Hi, we need a reception robot for shopping malls and railway stations. It drives up to visitors, turns its head to them and serves them on a portrait touchscreen in its torso. It also has to speak, listen, see and print a ticket. No arms. We expect to build 50 a year. It should look light and friendly, not like a cupboard on wheels, in our white and blue.

It works indoors on hard floors. It has to get through an 800 mm doorway, turn round in a 1.2 m aisle, and take 1:12 ramps and door sills up to 8 mm. Strolling pace, 0.8 m/s, is enough. Keep it below 1.75 m, and below 55 kg so that two people can lift it into a van. The screen should be 16 inch or larger, with everything you touch on it between 0.6 and 1.3 m off the floor, for people standing and in wheelchairs. Count on a 20 N press. The head should turn at least 70 degrees to each side in about a second, and nod 25 degrees up and down.

It must run 8 hours on a charge at an average of 85 W, then charge overnight on a dock that we'll build to suit. It must never drive off a stair or escalator, and it must stop when its base touches someone's legs or feet. Staff need an emergency stop, a way to roll it aside, and a paper roll they can change without tools. Expect daily wiping and the odd spilt drink.

## Design

**What the building asks of the base**

I budget 45 kg, which is 441 N. A 1:12 ramp pulls back with 37 N. Rolling resistance adds about 9 N, and starting at 0.5 m/s² another 23 N. With 160 mm wheels, that is 69 N x 0.08 m / 2 = 2.8 N m per wheel.

A 60 W motor with a 25:1 gearhead is rated at 3 N m at the wheel and peaks at 8. At 120 rpm the wheel rolls at 1.0 m/s. An 8 mm sill asks more. A driven wheel carrying 150 N climbs on a lever of 35 mm, so it needs 5.2 N m for a moment and a grip of 0.48.

**Where the driven wheels go**

Driven wheels in the middle with casters at both ends would turn in the smallest circle. But with casters 200 mm ahead and behind, the foot of a 1:12 ramp leaves the driven wheels hanging by 200/24 = 8 mm, so they would need springs. Driven wheels at the rear lose load when they brake.

I put them in front, 400 mm apart, with two 80 mm casters trailing. Nothing is sprung. The tail sweeps a radius of 385 mm about the axle's middle, which is why the base narrows behind.

The floor is a 6 mm steel plate, 38 mm up, where its weight helps. The casters are 107 mm tall, so they pass through wells in the plate and hang from a second 6 mm plate on four pillars. The battery sits on top of that plate.

Each wheel's 15 mm axle runs in two 6002 bearings in a milled aluminium block, so the gearhead carries no weight. If one wheel takes 220 N, 22.5 mm outside the nearer bearing, the axle sees 5 N m, or 15 MPa.

**Stopping before an edge**

The motor brakes hold 0.12 x 25 = 3 N m per wheel, together 75 N at the floor. That is twice the ramp's pull. It stops 45 kg from 1 m/s in 0.30 m, plus 0.10 m for a reaction time of 0.1 s.

Two laser sensors under the screen, 638 mm up and looking 55 degrees down, strike the floor about 570 mm ahead of the axle. Full speed is therefore allowed only on level floor they have swept. Seven downward sensors ring the wheels and casters, for turns and reversing at low speed. At an edge met squarely they lead the wheels by at least 48 mm; at a slanting one it is less, which must be tested. From 0.25 m/s the robot stops in 0.044 m, but down a ramp in 0.062 m, so there it must keep to 0.2 m/s.

The lower band and the skirt float on rubber mounts with 8 mm of travel, and each works four switches. A scanner looks out through the slot between them. From 1 m/s the robot would still push on for 0.40 m, so within 500 mm of anything it creeps. At 0.1 m/s it would need 0.013 m, more than the bumpers' travel. At 0.05 m/s it stops in 0.05 x 0.1 + 0.05²/(2 x 1.67) = 0.006 m. Down a 1:12 ramp the brakes slow it by only (75 - 37)/45 = 0.84 m/s², which makes 0.0065 m. The switches answer after about 1 mm, so just 0.5 of the 8 mm is left, and the reaction time must be measured. No sensor looks sideways for legs, so in a turn on the spot the tail keeps to 0.05 m/s too, and half a turn takes 24 s.

**Carrying a screen on a torso you can see through**

An opening about 380 mm tall through the torso makes it look light. A single central column would stand in that opening. Load-bearing plastic shells could not come off for service.

The frame is therefore welded from 25 x 2 mm aluminium tube, with two posts behind the opening and two kinked struts in front. A 60 N push on the head, 1,052 mm above the frame's foot, outdoes the 20 N press and gives 63 N m. Even if the two rear posts took it alone, that is 24 MPa, against a yield of about 110 beside the welds. The choice of tube is about stiffness and welding.

The 18.5 inch monitor leans back 17.5 degrees on a bent 3 mm aluminium cradle. The cradle also carries printer, speakers and USB hub. Slots and floating pads take up 2 mm of weld distortion each way.

**A neck with a cable through it**

A servo directly under the neck would block the leads. I set it to one side and drive a hollow spindle with a 28 mm bore through a 2:1 toothed belt. Head and yoke weigh about 3 kg at a mean radius of 0.15 m, so reaching 90 degrees a second in 0.2 s takes about 0.5 N m. The axis is rated at 1. Seventy degrees then takes 0.98 s.

A push on the head cannot much exceed 56 N before the robot tips backward, so I design the neck for 60 N. On two 6808 bearings 33 mm apart this makes about 510 N on the lower and 570 N on the upper, well under their static rating of over 3 kN.

The tilt servo is 41 mm deep and the yoke arms are 29 mm thick, so it goes inside the head and works against a stub fixed to the left arm. A 1.5 kg head centred 60 mm ahead of the axis needs 0.9 N m, against 1.2 rated. That mass and centre are estimates, to be confirmed by weighing. The yoke's core is one 6 mm aluminium strip. Taking half of a 60 N sideways push, each arm sees about 40 MPa at its lowest screw hole. Pins stop both axes 5 degrees past their working range.

**Skins for fifty robots**

Injection moulds make no sense for 50 sets. The large covers are vacuum formed from white or blue ABS, which asks for draft, generous radii and no undercuts. Torso and saddle cover are therefore split down the middle. Parts with ducts, bosses and close fits, such as chin, neck and head, are sintered in PA12, and nearly all of those in sight are painted. Flat metal is laser cut, and round parts are turned.

**Power, leads and the stop circuit**

The pack holds 25.2 V x 30 Ah = 756 Wh. Two nickel-plated brass strips at the tail meet the dock. At 4 A a full charge takes at least 7.5 hours.

No lead crosses the opening. Video, data and the screen's supply climb the front struts. The stop circuit, head supply and camera lead climb the rear posts. The head's leads go on through the spindle, up the right arm and through a hollow stub.

The stop button on the upper back opens the motor contactor on one channel. On the other it drops the brakes and cuts the drive enable and both servos. A sprung key switch above it lifts the brakes while it is held, once the stop button has been reset.

**Building it and opening it again**

Drive modules are built on the bench and bolted to the floor plate, followed by casters, lower band, scanner, deck and waist. The frame goes on next, then torso shells, screen, pan unit, saddle cover and yoke. The head is hung with its face open, so its clips and plugs can be reached. The skirt and tail cover close the base last.

The bezel is held by six magnets and lifts off for the paper roll. Four screws free the tail cover, whose single lead has 200 mm of slack. With its stop bar unscrewed, the battery then draws out rearward, and the skirt slides off forward. A gutter under the waist catches spills and drains them to the floor through a pipe.

**Check against the brief**

- Doorway: met, 600 mm wide for 800.
- Aisle: met, a 770 mm turning circle in 1,200.
- Height: met, 1,553 mm, and about 1,600 with the head tilted up, under 1,750.
- Mass: met on the 45 kg budget against 55, to be weighed. Lifting is open: band and skirt float, so grips have to be drawn on the chassis.
- Speed: met, 1.0 m/s against 0.8, on level, swept floor.
- Ramp: met on torque (1.8 N m per wheel to climb, 3 rated) and braking (75 N against 37), at reduced speed, but not yet on stability facing downhill.
- Sill: to be tested. Torque is there at peak, but grip depends on the floor.
- Screen: met, 18.5 inch, touched from 770 to 1,165 mm up. A 20 N press at its upper edge makes at most 23 N m, against at least 60 N m of backward stability.
- Head: met on range, 80 degrees each way and 30 up and down, against 70 and 25. Its timing is to be tested.
- Running time: met when new, 756/85 = 8.9 hours. A pack down to 90 percent only just makes 8, and at 80, the usual end of its life, it misses with 7.1. That needs 850 Wh, or the buyer's agreement to replace packs at 90.
- Overnight charging: met. The 7.5 hours and the slow end of the charge fit the 16 that 8 hours' running leaves.
- Edges and leg contact: to be tested.
- Emergency stop and paper roll: met, a 0.40 m stop from 1 m/s and a bezel on magnets.
- Rolling aside: met with charge in the pack, missed with a flat one, when the robot must be charged or lifted. The brakes need a release that works by hand, and how staff reach it through the closed base has to be worked out.
- Speech, hearing, sight and tickets: met with bought units, but still to be tested in a station's noise.
- Wiping and spills: to be tested.

The weakest point is forward stability. The centre of mass is an estimated 89 mm behind the axle, which gives 441 x 0.089 = 39 N m. A 27 N push on the back of the head rocks the robot onto its nose skids, and about 40 N can topple it. Wheels and casters must therefore stand further apart, for which doorway and aisle leave room. How far has to be worked out from the weighed centre of mass, facing down a ramp with the brakes dropped, and proved by pushes from every side, and the neck's 60 N and the floor sensors' reach must grow with it. Driven wheels further forward carry less and grip less, so the sill must be tested on the new wheelbase. The screen's foot also leads the bumpers by 23 mm, so above the skirt only sensors prevent contact. It needs a contact edge in the bumpers' circuit, fixed to the chin so that the bezel still lifts off, and clear of the sensors' view. Its section has to be worked out: 8 mm ahead of the bezel, the sensor that watches for table tops leaves it less than 5 mm of height. Finally, four unsprung wheels rely on their treads to take up an uneven floor. How much they can has to be worked out; if too little, the casters' bridge must rock.

The model that follows doesn't have these changes yet:

- Longer wheelbase, with the stronger neck and longer floor sensor reach it needs, and contact edge: they hold up its release.
- Hand release of the brakes: it does too.
- Lifting grips and lower speed limits (the controller still has 0.1 m/s near people, and 0.25 after starts and turns on ramps): so do they.
- 850 Wh pack: needed only if the buyer won't replace packs at 90 percent.

design.py (build123d, millimetres) builds the pieces and their assembly, and ends with product, the parts list, where each made piece names the folder of its shop programs. Part 1 of 4:

FILE: design.py
"""A mobile reception kiosk: two driven wheels, a touchscreen on an open torso, a pan and tilt head.

x is forward, y to the robot's left, z up; the origin is on the floor under the neck.
"""
from collections import namedtuple
from functools import cache
from math import acos, atan2, copysign, cos, degrees, hypot, pi, radians, sin, tan

from build123d import *


# ---------------------------------------------------------------- axes
AXLE_X, AXLE_Z, TRACK = 120, 80, 400  # the driven wheels lead and two casters trail
RING_Z, RING_H, COLLAR_H, NECK_R = 1204, 28, 48, 100
TILT_Z = 1456
PAN_RANGE, TILT_RANGE, OVERRUN = 80, 30, 5  # each way, and on to the stops

# ---------------------------------------------------------------- base covers
WALL, SKIN, SEAM = 3, 2.5, 0.15  # formed ABS, sintered PA12, play at a trimmed edge
# Half outlines in plan, from the nose round the left side to the tail
RIM_PLAN = [(272, 0), (265, 110), (240, 205), (198, 256), (129, 292), (40, 300), (-83, 271), (-172, 208), (-237, 108), (-259, 0)]
TOP_PLAN = [(178, 0), (175, 75), (162, 145), (137, 160), (99, 165), (35, 155), (-60, 137), (-136, 116), (-184, 68), (-197, 0)]
SOLE_PLAN = [(246, 0), (238, 105), (214, 193), (177, 241), (117, 272), (36, 274), (-72, 240), (-152, 181), (-209, 94), (-229, 0)]
RIM_Z, SKIRT_TOP, SHOULDER_R = 106, 404, 24
CREASE, CREASE_W = 2, 12  # the point of the plans at which the front meets the side, and the blend to each side of it
SOLE_Z, SOLE_R, BAND_TOP, BAND_INSET = 20, 10, 104, 4
TAIL_X, TAIL_SCREWS = -100, [(-152, 185), (-140, 340)]  # seam, and x and z of the screws; the tail cover comes off backward, then the skirt forward
BUMP_STROKE, WAIST_GAP = 8, 2.5  # band and skirt float as bumpers, clear of torso and waist plate
HANGERS, SKIRT_BOBBIN, FORK_PIN, FORK_T = {"Skirt hanger": (172, 118), "Tail hanger": (-172, 82)}, (15, 20), (8, 5), 4.6
SLOT_TOP, SLOT_R, SILL_Z, SILL_HALF, SILL_RAMP, SILL_W = 126, 1040, 92, 162, 44, 16

# ---------------------------------------------------------------- torso, saddle cover and screen
# z, tail, nose, half width at x = 0
TORSO = [(384, -178, 157, 121), (404, -165, 145, 111), (422, -160, 140, 105), (448, -157, 143, 101), (485, -155, 153, 96), (530, -155, 170, 90),
         (580, -156, 190, 88), (630, -158, 194, 90), (680, -160, 182, 93), (730, -161, 166, 95), (780, -158, 150, 98), (830, -152, 134, 100),
         (880, -144, 119, 103), (930, -136, 103, 105), (980, -128, 87, 108), (1030, -120, 71, 110), (1080, -113, 55, 113)]
TORSO_TOP, TORSO_TAPER, TORSO_R, TORSO_DRAFT = 1055, 9.2, (42, 50), (5, 10)
OPENING = [(-72, 604), (112, 604), (8, 988), (-52, 984)]  # corners in x and z
OPENING_R, MOUTH_R, LINER_T = (72, 62, 26, 26), 18, 2

LEAN = 17.5
FACE = Plane((196, 0, 967), x_dir=(0, 1, 0), z_dir=(cos(radians(LEAN)), 0, sin(radians(LEAN))))  # at the screen's centre
WINDOW_W, WINDOW_H = 234, 414
BEZEL_T, BEZEL_EDGE, BEZEL_HALF, BEZEL_FOOT = 6, 4, 152, -307
MAGNET, MAGNET_AT = (8, 3), [(x, up) for x in (122.5, -122.5) for up in (190, 0, -190)]
SIDE_TAPER, CHIN_SLOPE, CHIN_DRAFT, CHIN_R = 9.6, 36.5, 2, 54
CHIN_SEAM, CHIN_SCREW = -248, (106, -268)  # the chin is a piece of its own
CROWN_Z, CROWN_R, CROWN_FALL, CROWN_EDGE = 1194, 860, 3.5, 11
BACK_X, BACK_LEAN, BACK_R, BACK_EDGE = -110, 9, 160, 36
SEAM_DRAFT = 1.5  # the crown and the back meet the middle seam at this angle
ARCH_DEPTH, ARCH_R = 127, (20, 34, 44)
ARCH_TAIL, ARCH_REAR, ARCH_TOP = (-140, 736), (-68, 1020), 1037
EDGING_W, EDGING_T, EDGING_LAP, EDGING_JOINT = 18, 9, 10, -45
OUTLET_W, OUTLET_FROM, OUTLET_TO, OUTLET_R = (100, 88), 22, 68, (4, 15)  # at its upper and its lower edge
TICKET, TICKET_DEPTH, SOUND_WAY = (64, 3), 26.5, (8, 80, 14)  # the sound's way round the recess: inner end, depth, height
FLOOR_SENSOR, FLOOR_SENSOR_AT, FLOOR_DIP, FLOOR_TOE = (12, 16), (24, -329.5, -50), 55, 16  # it looks so far below level, and outward
CHEST_SENSOR_AT, CHEST_RISE, CHEST_FIELD = (0, -336.5, -52), 10, 60  # the same case; it looks so far above level, and so wide

# ---------------------------------------------------------------- head and yoke, about the tilt axis
HEAD_X, HEAD_SEAM, HEAD_RISE = 138, 106, 10
VISOR_W, VISOR_H, VISOR_R, VISOR_T, MASK_T = 236, 127, 46, 3, 1
VISOR_DIP = (70, 3, 12)  # in its upper edge: width, depth, ramp
# x, width, height, corner radius, centre above the axis
BROW = [(HEAD_X, 256, 147, 56, HEAD_RISE), (HEAD_X - 21, 276, 172, 68, HEAD_RISE), (HEAD_SEAM, 278, 174, 69, HEAD_RISE)]
SKULL = [(HEAD_SEAM, 274, 171, 67, HEAD_RISE), (55, 271, 168, 66, 9), (5, 264, 162, 64, 8), (-45, 254, 153, 61, 7), (-90, 240, 142, 57, 6)]
SKULL_END_R, CHEEK_Y, CHEEK_R = 34, 146, 48
CHEEK_ROOT, CHEEK_AHEAD, CHEEK_OVAL = 120, 20, (82, 62)  # where the cheek runs into the shell: y, centre and half axes
BOSS_IN, BOSS_WIDE, BOSS_OUT, BOSS_R, BOSS_FACE_R, CAP_R = 148, 167, 187, 55, 39, 32
ARM_Y, ARM_W, ARM_T, ARM_EDGE, ARM_BEND, ARM_SWEEP = 163, 48, 29, 12, 123, 76
ARM_FLARE = [(-90, ARM_W), (-74, 50), (-56, 59), (-38, 75), (-20, 82)]  # z and width, where the arm blends into its boss
EYE_Y, EYE_SIZE, DOT_PITCH, DOT_D = 40, 60, 7.6, 5.4
EYES = {"right": ["..####..", ".######.", "##...###", "##....##", "##....##", "##...###", ".######.", "..####.."],
        "left": ["........", "........", "....###.", "...##.##", "...#...#", "...#...#", "...##.##", "....###."]}

# ---------------------------------------------------------------- chassis and drives
CHASSIS_Z, CHASSIS_T, EDGE_BREAK = 38, 6, 0.4
FLOOR = CHASSIS_Z + CHASSIS_T
WHEEL_W, HUB_R = 30, 68
BLOCK_Y, BLOCK_W, BLOCK_TOP, BLOCK_L = 182, 70, 43, 53  # outer face; width, height above the axle, length
WHEEL_SLOT = (AXLE_X - 76, BLOCK_Y - 1, TRACK - BLOCK_Y + 1)  # its rear end and its sides
CHASSIS = [(236, 40), (229, 108), (208, WHEEL_SLOT[1]), WHEEL_SLOT[:2], WHEEL_SLOT[::2], (169, WHEEL_SLOT[2]), (169, 237), (113, 264), (41, 264), (-70, 231),
           (-148, 176), (-167, 147), (-140, 95), (-160, 60), (-214, 36), (-221, 15)]
BLOCK_FEET, BLOCK_DOWELS, BLOCK_TAP = [(26, 18), (26, 32)], (12, 25), 25  # off the axle, in from the outer face
DOWEL_HOLE, DOWEL_SLOT = 5.02, (7, 5.05)  # for ISO 2338 pins of 5; the slot's length and width
SEAT_DEPTH, CAP_PITCH, MOTOR_PITCH, MOTOR_PILOT, PILOT_BORE = 26, 42, 47, 40, 40.2
AXLE_D, KEY_L, KEY_Z, KEY_SEAT, HUB_FROM, HUB_TO = 15, 20, 19, 4.98, 5, 35
MOTOR_KEY, MOTOR_KEY_Z, SLEEVE_L = (4, 16), 13.5, 19  # width and length; its middle, from the gearhead's face
CASTER_AT, CASTER_H, CASTER_R, CASTER_W, CASTER_TRAIL, CASTER_PITCH, CASTER_WELL = (-130, 76), 107, 40, 24, 25, 48, 136
BRIDGE, PILLAR_AT = [(-34, 170), (-135, 170), (-182, 125)], [(-48, 128), (-112, 158)]
BRIDGE_TOP = CASTER_H + CHASSIS_T
POST_AT, POST_D, REAR_STANDOFF = (-83, 150), 16, (-162, 124)
MOUNT_AT, BAND_BOBBIN = [(100, 105), (-75, 182)], (10, 15)
SKID_AT, SKID_D, SKID_Z = [(218, 55), (-40, 215)], 16, 15
DROP_AT, TAIL_DROP, DROP_PITCH = [(203, 158, 0), (140, 237, 90), (-100, 190, 0)], (-203, 0), 24  # x, y and turn; they ring the wheels and the casters
BUMPER_AT, SKIRT_BUMPER_AT = [(215, 122, 13), (-150, 155, 137)], [(184, 158, 15), (-136, 150, 132)]  # x, y and the way the plunger points
TRAY_Z, TRAY_WALL, TRAY_HALF, TRAY_WAYS, TRAY_WAY_UP, SCANNER_X, SCANNER_PITCH = 79, 157, 178, (20, -88), 17, 199, 40
TRAY_FEET = [(172, 60), (208, 85)]
SONAR_Z, SONAR_AT, SONAR_TAPS = 101.5, [(227, 50, 10), (218, 123, 25)], [(0, 5), (0, -5)]
BATTERY, BATTERY_X, STRAP_X, STRAP_Y, STRAP_T, LINING_T, BATTERY_STOP = (150, 176, 80), -115, 32, 106, 2, 2, (103, 11)
DOCK_X, DOCK_HALF, DOCK_TOP, DOCK_FLANGE = -254, 82, 196, 12
CONTACT_Z, CONTACT_PITCH, ROCKER_Y, ROCKER_Z, DOCK_SONARS = (158, 182), 60, -15, 134, [(64, 130), (64, 176)]
DOCK_SOCKET, DOCK_SOCKET_AT, DOCK_SOCKET_PITCH = (18, 14, 14), (DOCK_X + 10, 14, ROCKER_Z), 28
DECK_Z, DECK_T = 223, 6
DECK = [(220, 40), (215, 105), (195, 180), (-120, 180), (-160, 151), (-204, 86), (-221, 20)]  # its corners stop the skirt
DECK_WAYS = [(-105, 108), (-105, -108), (118, 0)]
COMPUTER, COMPUTER_PORTS = (117, 112, 52), [(y, z) for z in (15, 32) for y in (-34, -12, 12, 34)]
COMPUTER_AT, FAN_AT, DRIVER_AT, BOARD_AT = (-138, 0), (5, 0), (47, 128), (18, -130)
CONTACTOR_AT, CONVERTER_AT, FUSE_AT, IMU_AT = (158, 62), (158, -58), (-62, 128), (70, 0)
DRIVER_PITCH, CONTACTOR_PITCH, CONVERTER_PITCH, FAN_PITCH = (113, 60), 58, 64, 71.5
POWER_BOARD, POWER_BOARD_HOLES = (190, 86), [(x, y) for x in (-90, 0, 90) for y in (-38, 38)]
POWER_PLUGS = {"pack": (-52, 34), "dock": (-22, 34), "converter": (16, 34), "screen": (48, 34), "head": (72, 34), "stop": (16, -34), "bumpers": (-74, -34),
               "contactor": (-50, -34), "brakes": (-28, -34), "driver": (52, -34), "fan": (33, -34), "rear sensors": (-13, -34), "front sensors": (72, -34)}
CONTROLLER_AT = (-70, -1)

# ---------------------------------------------------------------- frame
PLATE_T = 6
WAIST_Z = SKIRT_TOP - WALL - WAIST_GAP  # the waist plate's top
WAIST, WAIST_R, FOOT = [(104, 98), (-116, 84)], 28, [(100, 82), (-112, 73)]
BOLT_AT = [(72, 70), (-58, 64)]
GUTTER_IN, GUTTER_OUT, GUTTER_H, GUTTER_T, GUTTER_LUGS = 9, 18, 14, 2, [(86, 34), (-98, 30)]  # it reaches so far under and beyond the waist plate's edge
DRAIN_AT, DRAIN_D, DRAIN_BORE, DRAIN_FOOT = (-22, 94), 12, 10, 26
TUBE, TUBE_WALL, REAR_POST, STRUT_X, STRUT_Y, STRUT_DEPTH, KNEE_UP = 25, 2, (-88, 40), 72, 45, 131, -332
NECK_PLATE_Z = 1126
NECK_TOP = NECK_PLATE_Z + PLATE_T
REAR_TIES, FRONT_TIES, TIE_FACE = (480, 830), (-236, 20), 7  # heights; places along the screen; face ahead of the tube's middle
PAD_Y, PAD_PITCH, PAD_T, WELD_PLAY = 15, 24, 4, 2  # pads and cradle shift so far each way on the welded frame
DISPLAY, CRADLE_DEPTH, CRADLE_T = (256, 436, 45), 54, 3
CRADLE_POST_Y, WING_Y, WING_UP, TAB_SCREWS = 26, 106, (227, -236), (60, 25)
PRINTER, PRINTER_UP, SPEAKER, SPEAKER_AT, AMPLIFIER_UP = (88, 40, 42), -280, (46, 52, 24), (70, -272), -140
ROLL_D, ROLL_GAP, ROLL_SPINDLE, ROLL_ARM, PRINTER_PLUG = 35, 2, 8, (2, 24), 36  # for a paper roll 57 x 35; the arms' thickness and width
AMPLIFIER, HUB, HUB_UP, SPLITTER, SPLITTER_UP = (50, 40, 14), (100, 40, 22), -14, (50, 20, 16), 62
NECK_WAY, KEY_WAY, COUPLER_AT = (-52, -26), (-75, -5), (-58, 22)
STOP_Z, STOP_D, STOP_SCREW_Y, STOP_FEET = 1090, 48, 38, (-93, 13)
RELEASE_Z, RELEASE_D = 1156, 24  # the key switch that lifts the brakes
STOP_BACK = REAR_POST[0] - TUBE / 2 - 5  # the inner face of their mount

# ---------------------------------------------------------------- pan and tilt
HOUSING_H, PAN_SEAT, HOUSING_PCD, RETAINER_PCD = 48, 40, 76, 59
BELT_Z, BELT_CENTRES, BELT_PITCH, BELT_W, BIG_TEETH, SMALL_TEETH = 1185, 64.4, 3, 9, 60, 30  # GT3 belt, 267 long
SERVO_TOP, SERVO_HOLES, HORN_PCD, SERVO_FEET = 1174.5, [(-18, 17.3), (-40, 17.3)], 22, (43, -62)  # MX-64 bus servo
SERVO_BRACKET_T, BRIDGE_POST_X, BRIDGE_POST_L = 2, 23, 30
NECK_HOLE_R, NECK_POST_R, NECK_POST_ANGLE, NECK_POST_L = 88, 75, 80, 60
CORE_Z, CORE_T, CORE_W, CORE_HUB, CORE_PCD, COLLAR_SCREWS = 1236, 6, 30, (100, 64), 52, (72, 40)
PAN_PIN_D, PAN_PIN_R, TILT_PIN_D, TILT_PIN_R, COUPLING_H, SHAFT_FLANGE = 8, 40, 6, 30, 9.5, 3.5
STUB_D, STUB_PCD, COVER_SCREW_X, FOOT_SCREW_ANGLE = 19, 29, 25, 69
STUB_BORE, CLIP_GROOVE, TILT_SPIGOT, SPACER_PEGS = 13.8, (15.4, 1.1), 3.5, [(-29, 10)]  # the bore passes the plugs of the head's leads; groove for a crescent ring H 17
CLIP_D, CLIP_GAP = 19.9, 14.2  # that ring as it sits: outside, and between its tips
PEG_D, PEG_HOLE = 4.1, 4.5
CHEEK_OUT, HEAD_T, WEB_X, TILT_HOUSING_L, TILT_PCD, TILT_SERVO_Y = 117, 3, 95, 9.5, 36, 96
SKULL_SCREWS, BROW_SCREWS, FACE_SCREWS, CAMERA_UP = (60, 70), (100, 20), (80, 24), 49  # across and up, from the face's centre
FACE_BOARD, FACE_POST_L, EYE_PITCH = (170, 64), 20, 44
MICROPHONE, MICROPHONE_AT = (6, 3), (113, 40, -70)
FACE_PLUGS = {"lead": (44, 2), "servo": (-44, 2), "left eye": (-40, -22), "right eye": (40, -22)}

UP, DOWN, AHEAD, BEHIND, LEFT, RIGHT = (0, 0, 1), (0, 0, -1), (1, 0, 0), (-1, 0, 0), (0, 1, 0), (0, -1, 0)
STANDING, HANGING = (Align.CENTER, Align.CENTER, Align.MIN), (Align.CENTER, Align.CENTER, Align.MAX)
CUT, CLIP = Mode.SUBTRACT, Mode.INTERSECT
SIDE = Plane.XZ  # sketches in x and z
TO_FACE = FACE.location.inverse()


# ================================================================ sketches, patterns and features
def both(points):
    """Points and their mirror images across the robot's middle."""
    return [(p[0], side * p[1], *p[2:]) for p in points for side in (1, -1)]


def corners(width, height=None, centre=(0, 0)):
    return [(centre[0] + i * width / 2, centre[1] + j * (height or width) / 2) for i, j in ((1, 1), (-1, 1), (-1, -1), (1, -1))]


def ring(diameter, count, start=0):
    return [(diameter / 2 * cos(radians(start + 360 * k / count)), diameter / 2 * sin(radians(start + 360 * k / count))) for k in range(count)]


def facing(point, way=UP):
    """A place whose z points that way."""
    return Plane(point, z_dir=way).location


def on(points, z, way=UP):
    return [facing((p[0], p[1], z), way) for p in points]


def rounded(points, radii):
    """A polygon with a radius at each corner; 0 leaves it sharp."""
    with BuildSketch() as shape:
        Polygon(*points, align=None)
        for point, radius in zip(points, radii if isinstance(radii, (list, tuple)) else [radii] * len(points)):
            if radius > 0:
                fillet(vertices().sort_by_distance(point)[0], radius)
    return shape.sketch


def outline(half, radius):
    """A rounded polygon through half an outline and its mirror image."""
    return rounded(list(half) + [(x, -y) for x, y in half[::-1]], radius)


def grown(points, by):
    """A polygon's corners with each side moved to its right by so much."""
    points, moved = [Vector(*p) for p in points], []
    for k, p in enumerate(points):
        a, b = ((q - r).normalized().cross(Vector(UP)) for q, r in ((p, points[k - 1]), (points[(k + 1) % len(points)], p)))
        moved.append(tuple(p + (a + b) * (by / (1 + a.dot(b))))[:2])
    return moved


def strip(path, thickness, radius=None):
    """The section of a bent sheet that lies to the left of a path; the inside radius is one thickness unless given."""
    points, radius = [Vector(*p) for p in path], radius or thickness
    ways = [(b - a).normalized() for a, b in zip(points, points[1:])]
    lefts = [Vector(UP).cross(way) for way in (ways[0], *ways, ways[-1])]
    far = [tuple(p + (a + b) * (thickness / (1 + a.dot(b))))[:2] for p, a, b in zip(points, lefts, lefts[1:])]
    turns = [a.cross(b).Z > 0 for a, b in zip(ways, ways[1:])]
    return rounded(list(path) + far[::-1], [0, *(radius + thickness * t for t in turns), 0, 0, *(radius + thickness * (not t) for t in turns[::-1]), 0])


def hat(left, right, drop, foot, thickness):
    """The section of a bridge whose underside spans from left to right, with a foot on each side."""
    return strip([(left - foot, -drop), (left, -drop), (left, 0), (right, 0), (right, -drop), (right + foot, -drop)], thickness)


def section(*points):
    """Half the section of a round piece about z: (diameter, z) or (diameter, z, chamfer)."""
    with BuildSketch(SIDE) as shape:
        Polygon(*[(p[0] / 2, p[1]) for p in points], align=None)
        for p in points:
            if len(p) > 2:
                chamfer(vertices().sort_by_distance((p[0] / 2, p[1]))[0], p[2])
    return shape.sketch


def pierce(diameter, points):
    """Round holes in the sketch at hand."""
    with Locations(*points):
        Circle(diameter / 2, mode=CUT)


def bore(diameter, depth, places):
    """Holes in the part at hand, down from each place."""
    with Locations(*places):
        Cylinder(diameter / 2, depth, align=HANGING, mode=CUT)


def boss(diameter, height, places):
    """Round bosses on the part at hand, up from each place."""
    with Locations(*places):
        Cylinder(diameter / 2, height, align=STANDING)


def block(x, y, z, mode=Mode.ADD):
    """A box between two values of each of x, y and z."""
    with Locations((sum(x) / 2, sum(y) / 2, sum(z) / 2)):
        Box(*(abs(b - a) for a, b in (x, y, z)), mode=mode)


def seat(form, start, way):
    """Where a line from inside leaves a form, with z along the surface's normal."""
    point, normal = max(form.find_intersection_points(Axis(start, way)), key=lambda hit: hit[0].dot(Vector(way)))
    return facing(point, normal if normal.dot(Vector(way)) > 0 else -normal)


def flipped(place):
    """The same place on the robot's other side."""
    (x, y, z), (i, j, k) = place.position, place.z_axis.direction
    return facing((x, -y, z), (i, -j, k))


def mirrored(shape, about=Plane.XZ):
    with BuildPart() as part:
        add(shape.mirror(about))
    return part.part


def on_face(up, depth):
    """x and z of a point given along and behind the screen."""
    point = FACE.from_local_coords((0, up, -depth))
    return point.X, point.Z


def up_at(z, depth):
    """How far along the screen a height lies, at that depth behind it."""
    return (z - on_face(0, depth)[1]) / cos(radians(LEAN))


# ================================================================ outer forms
def plan_points(half, z, inset=0.0, slopes=None):
    """A half plan and its mirror image, from the tail round to the tail; slopes says how each point moves with the height."""
    loop, slopes = ([Vector(x, y, 0) for x, y in row[::-1] + [(x, -y) for x, y in row[1:-1]]][::-1] for row in (half, slopes or [(0, 0)] * len(half)))
    inward = [Vector(UP).cross((loop[(k + 1) % len(loop)] - loop[k - 1]).normalized()) for k in range(len(loop))]
    return [p + Vector(0, 0, z) + way * inset * hypot(1, way.dot(slope)) for p, way, slope in zip(loop, inward, slopes)]


def plan(half, z, inset=0.0):
    """The smooth closed outline through a half plan and its mirror image."""
    loop = plan_points(half, z, inset)
    across = (loop[0] - loop[-2]) / 2
    return Face(Wire([Edge.make_spline(loop[-1:] + loop, [across, across], parameters=list(range(len(loop) + 1)), scale=False)]))


def between(low, high, share):
    return [(a + (c - a) * share, b + (d - b) * share) for (a, b), (c, d) in zip(low, high)]


def skirt_plan(z, inset=0.0):
    """A bowed front and a round back, with a soft crease where they meet."""
    height, nose = SKIRT_TOP - RIM_Z, len(RIM_PLAN) - 2
    slopes = [((c - a) / height, (d - b) / height) for (a, b), (c, d) in zip(RIM_PLAN, TOP_PLAN)]
    loop = plan_points(between(RIM_PLAN, TOP_PLAN, (z - RIM_Z) / height), z, inset, slopes)
    front, back = loop[nose - CREASE:nose + CREASE + 1], loop[nose + CREASE:] + loop[:nose - CREASE + 1]
    front, back = (Edge.make_spline(points, parameters=list(range(len(points)))) for points in (front, back))
    front, back = (edge.trim(CREASE_W / edge.length, 1 - CREASE_W / edge.length) for edge in (front, back))
    left, right = (Edge.make_spline([a @ 1, b @ 0], [a % 1, b % 0]) for a, b in ((front, back), (back, front)))
    return Face(Wire([front, left, back, right]))


def band_plan(z, inset=0.0):
    share = (z - SOLE_Z) / (BAND_TOP - SOLE_Z)
    return plan(between(SOLE_PLAN, RIM_PLAN, share), z, inset * 1.035 + BAND_INSET * share)


@cache
def skirt_form(inset=0.0, foot=RIM_Z):
    with BuildPart() as form:
        loft([skirt_plan(foot, inset), skirt_plan(SKIRT_TOP - inset, inset)], ruled=True)
        fillet(faces().sort_by(Axis.Z)[-1].edges(), SHOULDER_R - inset)
    return form.part


@cache
def skirt_core(inset):
    """What lies so far inside the skirt, below its shoulder."""
    with BuildPart() as form:
        loft([skirt_plan(z, inset) for z in (RIM_Z - 1, SKIRT_TOP - 2 * SHOULDER_R)], ruled=True)
    return form.part


@cache
def skirt_lining():
    """A layer inside the skirt, from which the flanges that are bonded there are cut."""
    with BuildPart() as form:
        add(skirt_core(WALL + 0.1))
        add(skirt_core(WALL + 3.1), mode=CUT)
    return form.part


@cache
def band_form(inset=0.0, top=BAND_TOP):
    with BuildPart() as form:
        loft([band_plan(SOLE_Z + inset, inset), band_plan(top, inset)], ruled=True)
        fillet(faces().sort_by(Axis.Z)[0].edges(), SOLE_R - inset)
    return form.part


def torso_plan(row, inset):
    """A wedge with round corners, narrow at the back; front and back are crowned to leave the tool."""
    below, above = TORSO[max(row - 1, 0)], TORSO[min(row + 1, len(TORSO) - 1)]
    lean = [inset * (hypot(1, (b - a) / (above[0] - below[0])) - 1) for a, b in zip(below, above)]
    z, tail, nose, half = TORSO[row]
    taper, half, ends = radians(TORSO_TAPER), half - lean[3], []
    for end, way, radius, draft in zip((nose - lean[2], tail + lean[1]), (1, -1), TORSO_R, map(radians, TORSO_DRAFT)):
        x = end - way * (radius + (half + end * tan(taper) - radius) * tan(draft))
        y = half + x * tan(taper) - radius / cos(taper)
        turns = [2 * draft + (pi / 2 + way * taper - 2 * draft) * k / 4 for k in range(5)]
        corner = [(x + way * (radius - inset) * cos(a), y + (radius - inset) * sin(a)) for a in turns]
        ends.append([(end - way * inset + (corner[0][0] - end + way * inset) * k * k, corner[0][1] * k) for k in (0, 0.4, 0.75)] + corner)
    flank = [between([ends[0][-1]], [ends[1][-1]], k)[0] for k in (0.1, 0.27, 0.5, 0.73, 0.9)]
    return plan(ends[0] + flank + ends[1][::-1], z)


@cache
def torso_form(inset=0.0):
    with BuildPart() as form:
        loft([torso_plan(row, inset) for row in range(len(TORSO))])
    return form.part


def opening_plan(grow=0.0):
    return SIDE * rounded(grown(OPENING, grow), [r + grow for r in OPENING_R])


@cache
def opening_form(grow=0.0):
    with BuildPart() as form:
        extrude(opening_plan(grow), amount=200, both=True)
    return form.part


@cache
def open_torso_form(inset=0.0):
    """The torso with its opening from side to side, rounded at both mouths."""
    with BuildPart() as form:
        add(torso_form(inset))
        add(opening_form(inset - LINER_T), mode=CUT)
        fillet([e for w in faces().sort_by(SortBy.AREA)[-1].inner_wires() for e in w.edges()], MOUTH_R - inset)
    return form.part


@cache
def saddle_form(inset=0.0, front=0.0, past=0.0):
    """The saddle cover's left half as a solid, from front ahead of the screen to its back, and so far past the middle."""
    taper, slope, draft = (tan(radians(a)) for a in (SIDE_TAPER, CHIN_SLOPE, CHIN_DRAFT))
    half, foot = BEZEL_HALF + front * taper - inset * hypot(1, taper), BEZEL_FOOT + front * slope + inset * hypot(1, slope)
    run = FACE.from_local_coords((-taper, -slope - taper * draft, -1)) - FACE.origin
    shift = sin(radians(SEAM_DRAFT))
    with BuildPart() as form:
        extrude(FACE.offset(front) * rounded([(-100, foot - 100 * draft), (half, foot + half * draft), (half, 900), (-100, 900)], (0, CHIN_R - inset, 0, 0)), amount=700, dir=run)
        with Locations(Location((0, 0, CROWN_Z), (0, 90 - CROWN_FALL, 0)) * Pos(CROWN_R, -CROWN_R * shift)):
            Cylinder(CROWN_R - inset, 900, rotation=(0, 0, 90), mode=CLIP)
        with BuildSketch(Plane((BACK_X, 0, CROWN_Z)).rotated((0, BACK_LEAN, 0))):
            with Locations((BACK_R, -BACK_R * shift)):
                Circle(BACK_R - inset)
                Rectangle(500, 2 * (BACK_R - inset), align=(Align.MIN, Align.CENTER))
        extrude(amount=1000, both=True, mode=CLIP)
        split(bisect_by=Plane.ZX.offset(-past))
        fillet([e for e in edges() if e.length > 400 and e.center().X < -100 and e.center().Y > 20], BACK_EDGE - inset)
        fillet([e for e in faces().sort_by(Axis.Z)[-1].edges() if e.center().X < 100 and e.center().Y > 1], CROWN_EDGE - inset)
    return form.part


def arch_plan(inset=0.0):
    """What the arch takes out of the saddle, in x and z."""
    points = [(-400, ARCH_TAIL[1]), ARCH_TAIL, ARCH_REAR, on_face(up_at(ARCH_TOP, ARCH_DEPTH), ARCH_DEPTH), on_face(-900, ARCH_DEPTH), (-400, 50)]
    return SIDE * rounded(grown(points, inset), (0, ARCH_R[0] + inset, ARCH_R[1] - inset, ARCH_R[2] - inset, 0, 0))


@cache
def arch_form(inset=0.0):
    with BuildPart() as form:
        extrude(arch_plan(inset), amount=200, both=True)
    return form.part


def head_section(x, width, height, radius, rise, inset=0.0):
    with BuildSketch(Plane.YZ.offset(x)) as shape:
        with Locations((0, rise)):
            RectangleRounded(width - 2 * inset, height - 2 * inset, radius - inset)
    return shape.sketch


@cache
def brow_form(inset=0.0):
    with BuildPart() as form:
        loft([head_section(*row, inset) for row in BROW], ruled=True)
        fillet(edges().filter_by_position(Axis.X, BROW[1][0] - 0.1, BROW[1][0] + 0.1), 22 - inset)
    return form.part


@cache
def skull_form(inset=0.0):
    """The head's shell, with a round cheek on each side that runs out toward the face."""
    tip, root = Wire.make_circle(CHEEK_R - 0.6 * inset), Pos(CHEEK_AHEAD, 0) * Wire([Edge.make_ellipse(*(r - 0.6 * inset for r in CHEEK_OVAL))])
    with BuildPart() as cheeks:
        loft([SIDE.offset(side * (y - inset)) * Face(wire) for side, y, wire in ((1, CHEEK_Y, tip), (1, CHEEK_ROOT, root), (-1, CHEEK_ROOT, root), (-1, CHEEK_Y, tip))], ruled=True)
        fillet([e for face in faces().filter_by(Axis.Y) for e in face.edges()], 6 - inset)
    with BuildPart() as form:
        loft([head_section(*row, inset) for row in SKULL[:-1] + [(SKULL[-1][0] + inset, *SKULL[-1][1:])]])
        fillet(faces().sort_by(Axis.X)[0].edges(), SKULL_END_R - inset)
        add(cheeks.part)
    return form.part


ARM_KNEE = CORE_Z + CORE_T / 2 + ARM_BEND - TILT_Z  # the centre of the arm's bend, below the tilt axis


@cache
def arm_form(inset=0.0):
    """The left yoke arm with its boss."""
    with BuildPart() as form:
        with BuildLine(Plane.YZ) as spine:
            Line((ARM_Y, ARM_FLARE[0][0]), (ARM_Y, ARM_KNEE))
            CenterArc((ARM_Y - ARM_BEND, ARM_KNEE), ARM_BEND, 0, -ARM_SWEEP - inset)
        sections = [Plane((0, ARM_Y, z)) * rounded(corners(width - 2 * inset, ARM_T - 2 * inset), ARM_EDGE - inset) for z, width in ARM_FLARE]
        sweep(sections[0], path=spine.line)
        loft(sections)
        points = [(0, BOSS_IN + inset), (BOSS_R - inset, BOSS_IN + inset), (BOSS_R - inset, BOSS_WIDE - inset / 3), (BOSS_FACE_R - inset / 2, BOSS_OUT - inset), (0, BOSS_OUT - inset)]
        revolve(rounded(points, (0, 7 - inset, 7 - inset, 0, 0)), Axis.Y)
    return form.part


# ================================================================ base covers
def wheel_well():
    return [rounded(corners(114 + 2 * BUMP_STROKE, WHEEL_W + 2 * BUMP_STROKE + 2, (AXLE_X, y)), 12) for y in (TRACK / 2, -TRACK / 2)]


def sill_notch():
    """The dip of the band's rim under the scanner, in y and z."""
    end, top = SILL_HALF + 2 * SILL_RAMP, 2 * BAND_TOP - SILL_Z
    return rounded([(-end, 200), (-end, top), (-SILL_HALF, SILL_Z), (SILL_HALF, SILL_Z), (end, top), (end, 200)], (0, 0, 40, 40, 0, 0))


def dock_notch():
    """The tail cover's notch for the dock panel, in y and z."""
    return rounded(corners(2 * DOCK_HALF + 2, 2 * (DOCK_TOP + 1 - 80), (0, 80)), 5)


CASTERS, SKIDS = both([CASTER_AT]), both(SKID_AT)
DROPS = [Location((x, y, FLOOR), turn) for x, y, turn in both(DROP_AT)] + [Pos(*TAIL_DROP, FLOOR)]
DROP_HOLES = [tuple(place.position)[:2] for place in DROPS]
BAND_ROUNDS = [(CASTER_WELL + BUMP_STROKE, CASTERS), (SKID_D + 2 * BUMP_STROKE, SKIDS), (16, DROP_HOLES), (2 * DRAIN_D, [DRAIN_AT])]  # the skids stop the band


@cache
def make_lower_band():
    with BuildPart() as part:
        add(band_form())
        add(band_form(WALL, BAND_TOP + 1), mode=CUT)
        extrude(Plane.YZ.offset(150) * sill_notch(), amount=200, dir=AHEAD, mode=CUT)
        with BuildSketch(Plane.XY.offset(SOLE_Z - 1)):
            add(wheel_well())
            for diameter, points in BAND_ROUNDS + [(4.5, both(MOUNT_AT))]:
                with Locations(*points):
                    Circle(diameter / 2)
        extrude(amount=WALL + 4, mode=CUT)
    return part.part


@cache
def make_sill():
    """The blue ledge under the scanner's slot; its apron is bonded inside the band."""
    with BuildPart() as part:
        loft([band_plan(SILL_Z - 12, WALL + 0.1), band_plan(SILL_Z, WALL + 0.1)], ruled=True)
        loft([band_plan(SILL_Z - 13, WALL + 2.6), band_plan(SILL_Z - SKIN, WALL + 2.6)], ruled=True, mode=CUT)
        extrude(band_plan(SILL_Z + 1, WALL + SILL_W), amount=10, dir=DOWN, mode=CUT)
        block((150, 300), (-SILL_HALF, SILL_HALF), (0, 200), CLIP)
    return part.part


def waist_opening():
    return outline([(FOOT[0][0] + BUMP_STROKE, FOOT[0][1] + BUMP_STROKE), (FOOT[1][0] - BUMP_STROKE, FOOT[0][1] + 2)], 12)


@cache
def make_skirt():
    """With the tail cover it floats on four rubber bobbins as the upper bumper. It slides off forward, round the frame's foot."""
    with BuildPart() as part:
        add(skirt_form())
        add(skirt_form(WALL, RIM_Z - 1), mode=CUT)
        with BuildSketch(Plane.YZ.offset(150)):
            with Locations((0, SLOT_TOP - SLOT_R)):
                Circle(SLOT_R)
        extrude(amount=200, mode=CUT)
        block((-300, TAIL_X + SEAM), (-300, 300), (0, 500), CUT)
        extrude(Plane.XY.offset(SKIRT_TOP) * waist_opening(), amount=2 * WALL, both=True, mode=CUT)
    return part.part


@cache
def tail_seats():
    """The places of the tail cover's two left screws."""
    return [seat(skirt_form(), (x, 0, z), LEFT) for x, z in TAIL_SCREWS]


@cache
def make_tail_cover():
    """Comes off with the dock panel and opens the way for battery, fuses and computer."""
    with BuildPart() as part:
        add(skirt_form())
        add(skirt_form(WALL, RIM_Z - 1), mode=CUT)
        block((-300, TAIL_X - SEAM), (-300, 300), (0, 500), CLIP)
        extrude(Plane.YZ.offset(TAIL_X) * dock_notch(), amount=200, dir=BEHIND, mode=CUT)
        extrude(Plane.XY.offset(SKIRT_TOP) * waist_opening(), amount=2 * WALL, both=True, mode=CUT)
        bore(4.5, 3 * WALL, [turn(place) * Pos(0, 0, WALL) for place in tail_seats() for turn in (Location, flipped)])
    return part.part


def lap_tips():
    return [place * Pos(0, 0, -WALL - 0.4) for place in tail_seats()]


@cache
def make_tail_lap_left():
    """Bonded inside the skirt along the seam; the tail cover lies on it and is screwed to the inserts in its two tabs."""
    with BuildPart() as part:
        add(skirt_lining())
        with BuildSketch(SIDE):
            Polygon((TAIL_X + 22, RIM_Z + 8), (TAIL_X + 22, TAIL_SCREWS[1][1] + 13), (TAIL_X - 14, TAIL_SCREWS[1][1] + 13), (TAIL_X - 14, RIM_Z + 8), align=None)
            for x, z in TAIL_SCREWS:
                with Locations(((x - 7 + TAIL_X) / 2, z - 1)):
                    RectangleRounded(TAIL_X - x + 7, 26, 6)
        extrude(amount=300, dir=LEFT, mode=CLIP)
        boss(10, 9, [place * Pos(0, 0, -1) * Rot(180, 0, 0) for place in lap_tips()])
        bore(5, 9.5, [place * Pos(0, 0, 1) for place in lap_tips()])
    return part.part


@cache
def make_tail_lap_right():
    return mirrored(make_tail_lap_left())


HANGER_Z = DECK_Z + DECK_T + SKIRT_BOBBIN[1]


@cache
def make_hanger(name):
    """A rail bonded inside the cover. Its two forks slide onto the bobbins' pins and snap over them."""
    (x, y), throat = HANGERS[name], FORK_PIN[0] / 2 - 0.35
    with BuildPart() as fork:
        with BuildSketch():
            Polygon((70, 8), (-12, 8), (-12, 6.5), (-4, throat), (0, throat), (0, 1), (14, 1), (14, -1), (0, -1), (0, -throat), (-4, -throat), (-12, -6.5), (-12, -8), (70, -8), align=None)
            pierce(FORK_PIN[0] + 0.3, [(0, 0)])
        extrude(amount=FORK_T)
        extrude(SIDE * rounded([(16, 1), (70, 1), (70, 24), (30, 24), (16, FORK_T)], 0), amount=2, both=True)
    with BuildPart() as part:
        add(skirt_lining())
        block((x, 2 * x), (-y - 14, y + 14), (HANGER_Z - 2, HANGER_Z + 28), CLIP)
        for side in (1, -1):
            add(Location((x, side * y, HANGER_Z), 180 * (x < 0)) * fork.part & skirt_core(WALL + 1.5))
    return part.part


# ================================================================ torso
TIE_DEPTH = STRUT_DEPTH - TIE_FACE
# The outer faces of the frame's four ties: z toward the shell, x across the robot
TIES = {"Back pad low": Plane((REAR_POST[0] - TIE_FACE, 0, REAR_TIES[0]), x_dir=RIGHT, z_dir=BEHIND).location,
        "Back pad high": Plane((REAR_POST[0] - TIE_FACE, 0, REAR_TIES[1]), x_dir=RIGHT, z_dir=BEHIND).location,
        "Front pad low": FACE.location * Pos(0, FRONT_TIES[0], -TIE_DEPTH),
        "Front pad high": FACE.location * Pos(0, FRONT_TIES[1], -TIE_DEPTH)}
PAD_SHIFT = {"Back pad low": 0, "Back pad high": 0, "Front pad low": 24, "Front pad high": 24}  # the shell's screws, above the tie's middle
CRADLE_POSTS = [TIES["Front pad low"] * Pos(side * CRADLE_POST_Y, 0) for side in (1, -1)]


@cache
def torso_seat(pad):
    """The place of the left shell's screw at a pad."""
    tie = TIES[pad] * Pos(0, PAD_SHIFT[pad])
    return seat(torso_form(), tie.position + Vector(0, PAD_Y, 0), tie.z_axis.direction)


@cache
def make_torso_left():
    with BuildPart() as part:
        add(open_torso_form())
        block((-300, 300), (SEAM, 200), (SKIRT_TOP + WAIST_GAP, TORSO_TOP), CLIP)  # two halves, to leave the forming tool
        add(opening_form(LINER_T + SEAM), mode=CUT)
        add(open_torso_form(WALL), mode=CUT)
        bore(4.5, 3 * WALL, [torso_seat(pad) * Pos(0, 0, WALL) for pad in TIES])
        bore(11, 20, [CRADLE_POSTS[0] * Pos(0, 0, 25)])
    return part.part


@cache
def make_torso_right():
    return mirrored(make_torso_left())


LINER_SEAM_X, LINER_GAP = (OPENING[2][0] + OPENING[3][0]) / 2, 0.4


@cache
def make_opening_liner():
    """The wall of the opening: a strip bent into a sleeve, its edges flush with the torso's mouths and its butt seam overhead."""
    wall = opening_form(LINER_T).shell().intersect(open_torso_form().solid()).faces()
    with BuildPart() as part:
        add(Solid.thicken(Shell(wall), -LINER_T))
        block((LINER_SEAM_X - LINER_GAP / 2, LINER_SEAM_X + LINER_GAP / 2), (-200, 200), (900, 1000), CUT)
    return part.part


@cache
def pad_tip(pad):
    """Behind that screw, where the pad meets the shell."""
    way = torso_seat(pad).z_axis.direction
    return facing(seat(torso_form(WALL), torso_seat(pad).position - way * 10, way).position, way) * Pos(0, 0, -0.05)


@cache
def make_pad(name):
    """Stands on a tie of the frame and takes one screw of each torso half in a brass insert. It floats under its washers until the shells stand true."""
    tips = [TIES[name].inverse() * place for place in (pad_tip(name), flipped(pad_tip(name)))]
    with BuildPart() as part:
        extrude(rounded(corners(36, 42), 5), amount=PAD_T)
        extrude(rounded(corners(44, 18, (0, PAD_SHIFT[name])), 5), amount=PAD_T)
        for place in tips:
            boss(11, place.position.Z - 1.5, [place * Rot(180, 0, 0)])
        bore(5, 8, tips)
        bore(4 + 2 * WELD_PLAY, PAD_T, on([(0, PAD_PITCH / 2), (0, -PAD_PITCH / 2)], PAD_T))
    return part.part


# ================================================================ saddle cover, in the screen's frame
def outlet_plan(grow=0.0):
    """The ticket outlet across the chin, as seen along the screen."""
    points = [(OUTLET_W[0] / 2, -OUTLET_FROM), (-OUTLET_W[0] / 2, -OUTLET_FROM), (-OUTLET_W[1] / 2, -OUTLET_TO), (OUTLET_W[1] / 2, -OUTLET_TO)]
    return Plane((0, -290, 0), x_dir=AHEAD, z_dir=RIGHT) * rounded(grown(points, grow), [OUTLET_R[k] + grow for k in (0, 0, 1, 1)])


def chin_plan(by=0.0):
    """All that lies below the chin's seam, as seen from the side."""
    slope = tan(radians(CHIN_SLOPE))
    return Plane.YZ * rounded([(-600, 40), (-600, -200), (CHIN_SEAM + by - 200 * slope, -200), (CHIN_SEAM + by + 40 * slope, 40)], 0)


@cache
def back_seat():
    """The place of the saddle's left screw beside the stop button."""
    return seat(saddle_form(), (0, STOP_SCREW_Y, STOP_Z), BEHIND)


@cache
def make_saddle_left():
    with BuildPart() as part:
        add(TO_FACE * saddle_form(0, -BEZEL_T - SEAM, -SEAM))  # two halves, to leave the forming tool
        add(TO_FACE * saddle_form(WALL, 1, 1), mode=CUT)
        add(TO_FACE * arch_form(), mode=CUT)
        extrude(chin_plan(), amount=200, both=True, mode=CUT)
        bore(2 * NECK_HOLE_R + 0.01, 40, [TO_FACE * Pos(0, 0, RING_Z + 10)])
        bore(STOP_D + 1, 50, [TO_FACE * facing((-150, 0, STOP_Z), BEHIND)])
        bore(RELEASE_D + 1, 40, [TO_FACE * facing((-140, 0, RELEASE_Z), BEHIND)])
        bore(4.5, 3 * WALL, [TO_FACE * back_seat() * Pos(0, 0, WALL)])
    return part.part


@cache
def make_saddle_right():
    return mirrored(make_saddle_left(), Plane.YZ)


@cache
def edging_form():
    """The blue bead round the left half of the arch; its lap is bonded behind the saddle's edge."""
    with BuildPart() as form:
        add(saddle_form())
        add(arch_form(EDGING_W), mode=CUT)
        fillet([e for e in edges(Select.NEW) if e.center().Y > 1], EDGING_T - 1)
        add(arch_form(-EDGING_LAP), mode=CLIP)
        add(saddle_form(EDGING_T, 1, 1), mode=CUT)
        add(saddle_form(-1, 0, 2) - saddle_form(WALL + 0.1, 1, 3) - arch_form(0.1), mode=CUT)
    return form.part


@cache
def make_edging(front, left):
    with BuildPart() as part:
        add(TO_FACE * (edging_form() if left else edging_form().mirror(Plane.XZ)))
        with Locations((0, EDGING_JOINT - 250, -ARCH_DEPTH)):
            Box(400, 500, 100, mode=CLIP if front else CUT)  # each side's bead is parted once, to fit the printer
    return part.part


def bezel_plan(inset=0.0):
    """The saddle's mouth, at the back of the bezel."""
    taper, slope, draft = (tan(radians(a)) for a in (SIDE_TAPER, CHIN_SLOPE, CHIN_DRAFT))
    half, foot = BEZEL_HALF - BEZEL_T * taper - inset, BEZEL_FOOT - BEZEL_T * slope + inset * hypot(1, slope)
    top = [(TO_FACE * seat(saddle_form(), FACE.from_local_coords((y, 0, -BEZEL_T)), FACE.y_dir)).position.Y - inset for y in (1, half - CROWN_EDGE)]
    rise = (top[0] - top[1]) * (half / (half - CROWN_EDGE)) ** 2
    with BuildSketch() as shape:
        with BuildLine():
            ThreePointArc((-half, top[0] - rise), (0, top[0]), (half, top[0] - rise))
            Line((half, top[0] - rise), (half, foot + half * draft * 1.4))
            ThreePointArc((half, foot + half * draft * 1.4), (0, foot + 0.4), (-half, foot + half * draft * 1.4))
            Line((-half, foot + half * draft * 1.4), (-half, top[0] - rise))
        make_face()
        fillet(vertices().group_by(Axis.Y)[0], CHIN_R - inset)
        fillet(vertices().group_by(Axis.Y)[-1], CROWN_EDGE - inset)
    return shape.sketch


@cache
def make_bezel():
    """Magnets hold it on the monitor's steel frame; it lifts off for the printer's paper roll."""
    with BuildPart() as part:
        extrude(bezel_plan(), amount=BEZEL_T, dir=DOWN)
        fillet(faces().sort_by(Axis.Z)[-1].edges(), BEZEL_EDGE)
        extrude(rounded(corners(WINDOW_W, WINDOW_H), 2.5), amount=BEZEL_T, both=True, mode=CUT)
        bore(MAGNET[0] + 0.1, MAGNET[1], on(MAGNET_AT, -BEZEL_T, DOWN))
    return part.part


def floor_sensors():
    """The faces of the two sensors that watch the floor ahead, in the screen's frame."""
    (x, y, z), tip, toe = FLOOR_SENSOR_AT, radians(90 - LEAN - FLOOR_DIP), radians(FLOOR_TOE)
    return [facing((side * x, y, z), (side * sin(toe), -cos(tip) * cos(toe), sin(tip) * cos(toe))) for side in (1, -1)]


CHEST_SENSOR = facing(CHEST_SENSOR_AT, (0, sin(radians(CHEST_RISE - LEAN)), cos(radians(CHEST_RISE - LEAN))))  # watches for table tops and counters

@cache
def make_chin():
    """Closes the saddle from below. A funnel leads the ticket to the slot in its shallow recess, and a duct each speaker's sound to a slit in the recess's wall."""
    slope, (x, y), face = radians(CHIN_SLOPE), CHIN_SCREW, CRADLE_T - CRADLE_DEPTH
    left, right = (SPEAKER_AT[0] + side * SPEAKER[0] / 2 for side in (-1, 1))
    low, cone = SPEAKER_AT[1] - SPEAKER[1] / 2 - 0.3, face + SPEAKER[2] + 0.3

    def layer(plan, start, end):
        """What lies within an outline, from so far to so far inside the chin's lower face."""
        with BuildPart() as form:
            extrude(plan, amount=100, dir=RIGHT)
            for inset, keep in ((start, Keep.TOP), (end, Keep.BOTTOM)):
                split(bisect_by=Plane((0, BEZEL_FOOT + inset / cos(slope), 0), z_dir=(-tan(radians(CHIN_DRAFT)), 1, -tan(slope))), keep=keep)
        return form.part

    with BuildPart() as lap:
        add(TO_FACE * saddle_form(1.5))
        block((100, 200), (-400, 0), (-BEZEL_T - 22, EDGING_LAP + 4 - ARCH_DEPTH), CLIP)
        extrude(chin_plan(8) - chin_plan(-6), amount=200, mode=CLIP)
        add(TO_FACE * saddle_form(WALL + 2.2, 1, 1), mode=CUT)

    def sound_way(grow, front):
        inner, outer, back = SOUND_WAY[0] - grow, right + grow, -SOUND_WAY[1] - grow
        return Plane((0, -290, 0), x_dir=AHEAD, z_dir=RIGHT) * rounded([(inner, front), (inner, back), (outer, back), (outer, front)], 0)

    with BuildPart() as duct:
        block((left - 1.5, right + 1.5), (-400, low + SPEAKER[1] + 1.8), (cone, -BEZEL_T - 1))
        block((left - 1.5, right + 1.5), (-400, low), (cone - 1.5, cone))
        add(layer(sound_way(1.5, cone), 1, SOUND_WAY[2] + 1.5) - layer(outlet_plan(0.5), 0, 20))
        block((left, right), (-400, low + SPEAKER[1] + 0.3), (cone, -BEZEL_T - 2.5), CUT)
        add(layer(sound_way(0, cone + 1), 0, SOUND_WAY[2]) - layer(outlet_plan(2), -1, 20), mode=CUT)
        add(TO_FACE * saddle_form(1.5), mode=CLIP)

    def funnel(grow):
        """From the printer's lower face down to the slot."""
        mouth = PRINTER_UP - PRINTER[1] / 2 - 0.5
        return [Plane((0, up, -TICKET_DEPTH), x_dir=AHEAD, z_dir=RIGHT) * rounded(corners(TICKET[0] + flare + 2 * grow, TICKET[1] + flare + 2 * grow), 0) for up, flare in ((mouth, 8), (mouth - 16, 0))]

    sensor = floor_sensors()[0]
    with BuildPart() as half:
        add(TO_FACE * saddle_form(0, -BEZEL_T))
        add(TO_FACE * saddle_form(WALL, 1, 1), mode=CUT)
        add(lap.part)
        add(Plane.XY.offset(face) * extrude(rounded([(x - 8, y + 8), (x + 8, y + 8), (x + 40, y - 26), (x + 40, y - 80), (x - 8, y - 80)], (4, 4, 0, 0, 0)), 4, dir=UP, mode=Mode.PRIVATE) & TO_FACE * saddle_form(1.5))
        add(TO_FACE * (saddle_form(-1, 1, 1) - saddle_form(WALL + 0.2, 2, 2)) - extrude(chin_plan(-0.2), 200, mode=Mode.PRIVATE), mode=CUT)
        add(duct.part)
        add(layer(outlet_plan(2.2), 1, 9))
        loft(funnel(1.5))
        boss(FLOOR_SENSOR[0] + 4, 15, [sensor * Pos(0, 0, -10)])
        add(layer(outlet_plan(), -1, 7), mode=CUT)
        add(layer(outlet_plan(3), 2, 7) & layer(sound_way(0, cone - 2), 0, 9), mode=CUT)
        loft(funnel(0), mode=CUT)
        block((0, 200), (-450, 0), (-ARCH_DEPTH, 0), CLIP)
        block((-TICKET[0] / 2, TICKET[0] / 2), (-400, -290), (-TICKET_DEPTH - TICKET[1] / 2, -TICKET_DEPTH + TICKET[1] / 2), CUT)
        bore(FLOOR_SENSOR[0] + 0.3, FLOOR_SENSOR[1], [sensor])
        bore(7, 12, [sensor * Pos(0, 0, 11)])
        bore(3.4, 4, on([CHIN_SCREW], face + 4))
    with BuildPart() as part:
        add([half.part, half.part.mirror(Plane.YZ)])
        boss(FLOOR_SENSOR[0] + 3.6, 13.2, [CHEST_SENSOR * Pos(0, 0, -12)])
        bore(FLOOR_SENSOR[0] + 0.3, FLOOR_SENSOR[1], [CHEST_SENSOR])
        with Locations(CHEST_SENSOR * Pos(0, 0, -1)):
            Cone(2.5, 2.5 + 12 * tan(radians(CHEST_FIELD / 2)), 12, align=STANDING, mode=CUT)
    return part.part


@cache
def make_saddle_block():
    """Bonded to the saddle's side; a screw through the cradle's wing holds it."""
    taper = tan(radians(SIDE_TAPER))
    reach = BEZEL_HALF - CRADLE_DEPTH * taper - (WALL + 0.1) * hypot(1, taper) - WING_Y
    with BuildPart() as part:
        extrude(SIDE * rounded([(-7, 0), (reach, 0), (reach - 36 * taper, -36), (reach - 36 * taper - 3, -36), (4, -11), (-7, -11)], 0), amount=8, both=True)
        bore(5, 8, [Pos()])
    return part.part


@cache
def panel_x(z=STOP_Z, diameter=STOP_D):
    """The face of a switch's boss, flush with the saddle's back at its lower edge."""
    return seat(saddle_form(), (0, 0.1, z - diameter / 2), BEHIND).position.X


@cache
def make_stop_mount():
    """Hangs from the neck plate and bears on the rear posts; carries the stop button, the brake release and the saddle's rear screws."""
    back, tip = STOP_BACK, back_seat() * Pos(0, 0, -WALL - 0.15)
    with BuildPart() as part:
        block((back - 3, back), (-46, 46), (STOP_Z - 28, NECK_PLATE_Z - 4))
        block((back - 3, back), (-22, 22), (NECK_PLATE_Z - 5, RELEASE_Z + RELEASE_D / 2 + 2))
        block((back - 1, STOP_FEET[0] + 8), (-22, 22), (NECK_TOP, NECK_TOP + 4))
        boss(STOP_D, back - 1 - panel_x(), [facing((back - 1, 0, STOP_Z), BEHIND)])
        boss(RELEASE_D, back - 1 - panel_x(RELEASE_Z, RELEASE_D), [facing((back - 1, 0, RELEASE_Z), BEHIND)])
        boss(11, 12, [place * Rot(180, 0, 0) for place in (tip, flipped(tip))])
        block((back, back + 30), (-60, 60), (STOP_Z - 40, NECK_PLATE_Z - 6), CUT)
        for side in (1, -1):
            block((back - 1, REAR_POST[0] - TUBE / 2 - 0.1), (side * 28, side * 46), (STOP_Z - 28, STOP_Z + 24))
        bore(STOP_D - 5, back - panel_x() - 3, [facing((back, 0, STOP_Z), AHEAD)])
        bore(22.3, 10, [facing((panel_x(), 0, STOP_Z), BEHIND)])  # 22 mm panel hole, IEC 60947-5-1
        bore(16.3, 16, [facing((panel_x(RELEASE_Z, RELEASE_D), 0, RELEASE_Z), BEHIND)])  # 16 mm panel hole, IEC 60947-5-1
        bore(5, 8, [tip, flipped(tip)])
        bore(4.5, 5, on(both([STOP_FEET]), NECK_TOP + 4))
    return part.part


# ================================================================ neck
NECK_POSTS = ring(2 * NECK_POST_R, 3, NECK_POST_ANGLE)
SEAT_Z = NECK_TOP + NECK_POST_L


@cache
def make_neck_seat():
    """The cone between the shoulders and the ring; its spigot centres both halves of the saddle."""
    foot = Plane((10, 0, RING_Z - 34)) * Face(Wire([Edge.make_ellipse(NECK_R + 14, NECK_R + 13)]))
    with BuildPart() as part:
        loft([foot, Plane.XY.offset(RING_Z) * Face(Wire.make_circle(NECK_R))])
        add([saddle_form(-0.2, 0, 0), saddle_form(-0.2, 0, 0).mirror(Plane.XZ)], mode=CUT)
        boss(2 * NECK_HOLE_R - 1, 22, [Pos(0, 0, RING_Z - 22)])
        bore(2 * NECK_HOLE_R - 6, 30, [Pos(0, 0, RING_Z)])
        with BuildSketch(Plane.XY.offset(SEAT_Z)):
            with PolarLocations(NECK_POST_R + 1, 3, NECK_POST_ANGLE):
                RectangleRounded(20, 16, 3)
            pierce(4.5, NECK_POSTS)
        extrude(amount=6)
    return part.part


@cache
def make_neck_ring():
    """The blue ring. Its deck covers the belt, and the ends of the wall on it stop the yoke's pin."""
    stop = PAN_RANGE + OVERRUN + degrees(PAN_PIN_D / 2 / PAN_PIN_R)
    with BuildPart() as part:
        revolve(section((2 * NECK_R, 0, 0.5), (2 * NECK_R, RING_H, 0.5), (2 * NECK_R - 6, RING_H), (2 * NECK_R - 6, 6), (68, 6), (68, 3.5), (2 * NECK_R - 16, 3.5), (2 * NECK_R - 16, 0)), Axis.Z)
        boss(12, RING_Z - SEAT_Z - 2, on(NECK_POSTS, SEAT_Z + 6 - RING_Z))
        bore(4.5, 20, on(NECK_POSTS, 6))
        with BuildSketch(Plane.XY.offset(6)):
            Circle(PAN_PIN_R + 6)
            pierce(68, [(0, 0)])
            Polygon((0, 0), *[(80 * cos(radians(a)), 80 * sin(radians(a))) for a in (-stop, -45, 45, stop)], align=None, mode=CUT)
        extrude(amount=CORE_Z - RING_Z - 8)
        extrude(rounded(corners(2 * BRIDGE_POST_X + 20, 32, (0, -BELT_CENTRES)), 12), amount=6, mode=CUT)  # round the pulley's bridge
    return part.part


@cache
def make_collar():
    """Turns with the yoke. Four hollow posts are screwed to the core from above."""
    top, core = COLLAR_H - 1, CORE_Z + CORE_T - RING_Z - RING_H - 1
    with BuildPart() as part:
        revolve(section((0, top), (2 * NECK_R, top), (2 * NECK_R, 0), (2 * (NECK_R - SKIN), 0), (2 * (NECK_R - SKIN), top - SKIN), (0, top - SKIN)), Axis.Z)
        fillet(faces().sort_by(Axis.Z)[-1].edges(), 2)
        extrude(SIDE * rounded(corners(ARM_W + 6, 2 * (top - 4.5)), ARM_EDGE + 2), amount=NECK_R + 1, both=True, mode=CUT)
        posts = corners(*COLLAR_SCREWS)
        boss(11, top - core - 1, on(posts, core))
        bore(6.4, top - core - 3, on(posts, top))
        bore(3.4, 3, on(posts, core + 3))
    return part.part


# ================================================================ yoke covers and head, about the tilt axis
CORE_OUT, CORE_IN = ARM_Y + CORE_T / 2, ARM_Y - CORE_T / 2
COVER_SCREWS = [facing((side * COVER_SCREW_X, CORE_OUT + 3, 0), LEFT) for side in (1, -1)]
# On the core's middle at the arm's foot, z toward the inside of the bend
FOOT_SCREW = Location((0, ARM_Y - ARM_BEND, ARM_KNEE), (90 - FOOT_SCREW_ANGLE, 0, 0)) * Pos(0, 0, -ARM_BEND)


def arm_inside():
    """All that lies on the head's side of the core's middle."""
    points = [(-50, 100), (-50, ARM_KNEE - ARM_BEND), (ARM_Y, ARM_KNEE - ARM_BEND), (ARM_Y, 100)]
    return Plane.YZ * rounded(points, (0, 0, ARM_BEND, 0))


@cache
def make_arm_outer():
    """The arm's outer cover with the conical boss and the well of the cap."""
    with BuildPart() as part:
        add(arm_form())
        add(arm_form(SKIN), mode=CUT)
        extrude(arm_inside(), amount=100, both=True, mode=CUT)
        revolve(rounded([(0, BOSS_OUT - 14), (CAP_R - 1, BOSS_OUT - 14), (CAP_R - 1, BOSS_OUT - 6), (CAP_R + 4, BOSS_OUT - 5), (CAP_R + 4, BOSS_OUT - 1), (0, BOSS_OUT - 1)], 0), Axis.Y)
        bore(2 * CAP_R - 6, 15, [facing((0, BOSS_OUT, 0), LEFT)])
        for side in (1, -1):
            block((side * (COVER_SCREW_X - 5), side * (CAP_R + 1)), (CORE_OUT, BOSS_OUT - 5), (-5.5, 5.5))
        bore(2 * CAP_R + 0.4, SKIN, [facing((0, BOSS_OUT, 0), LEFT)])
        bore(3.4, 4, COVER_SCREWS)
        bore(6.6, 17, [place * Pos(0, 0, 17) for place in COVER_SCREWS])
        block((-6, 6), (CORE_OUT, BOSS_OUT - 6.5), (-CAP_R - 2, -20), CUT)  # the cable's way
        boss(9, ARM_T / 2 - CORE_T / 2 - 1.1, [FOOT_SCREW * Pos(0, 0, -CORE_T / 2 - 0.05) * Rot(180, 0, 0)])
        bore(4, 7.5, [FOOT_SCREW * Pos(0, 0, -CORE_T / 2 - 0.05)])
    return part.part
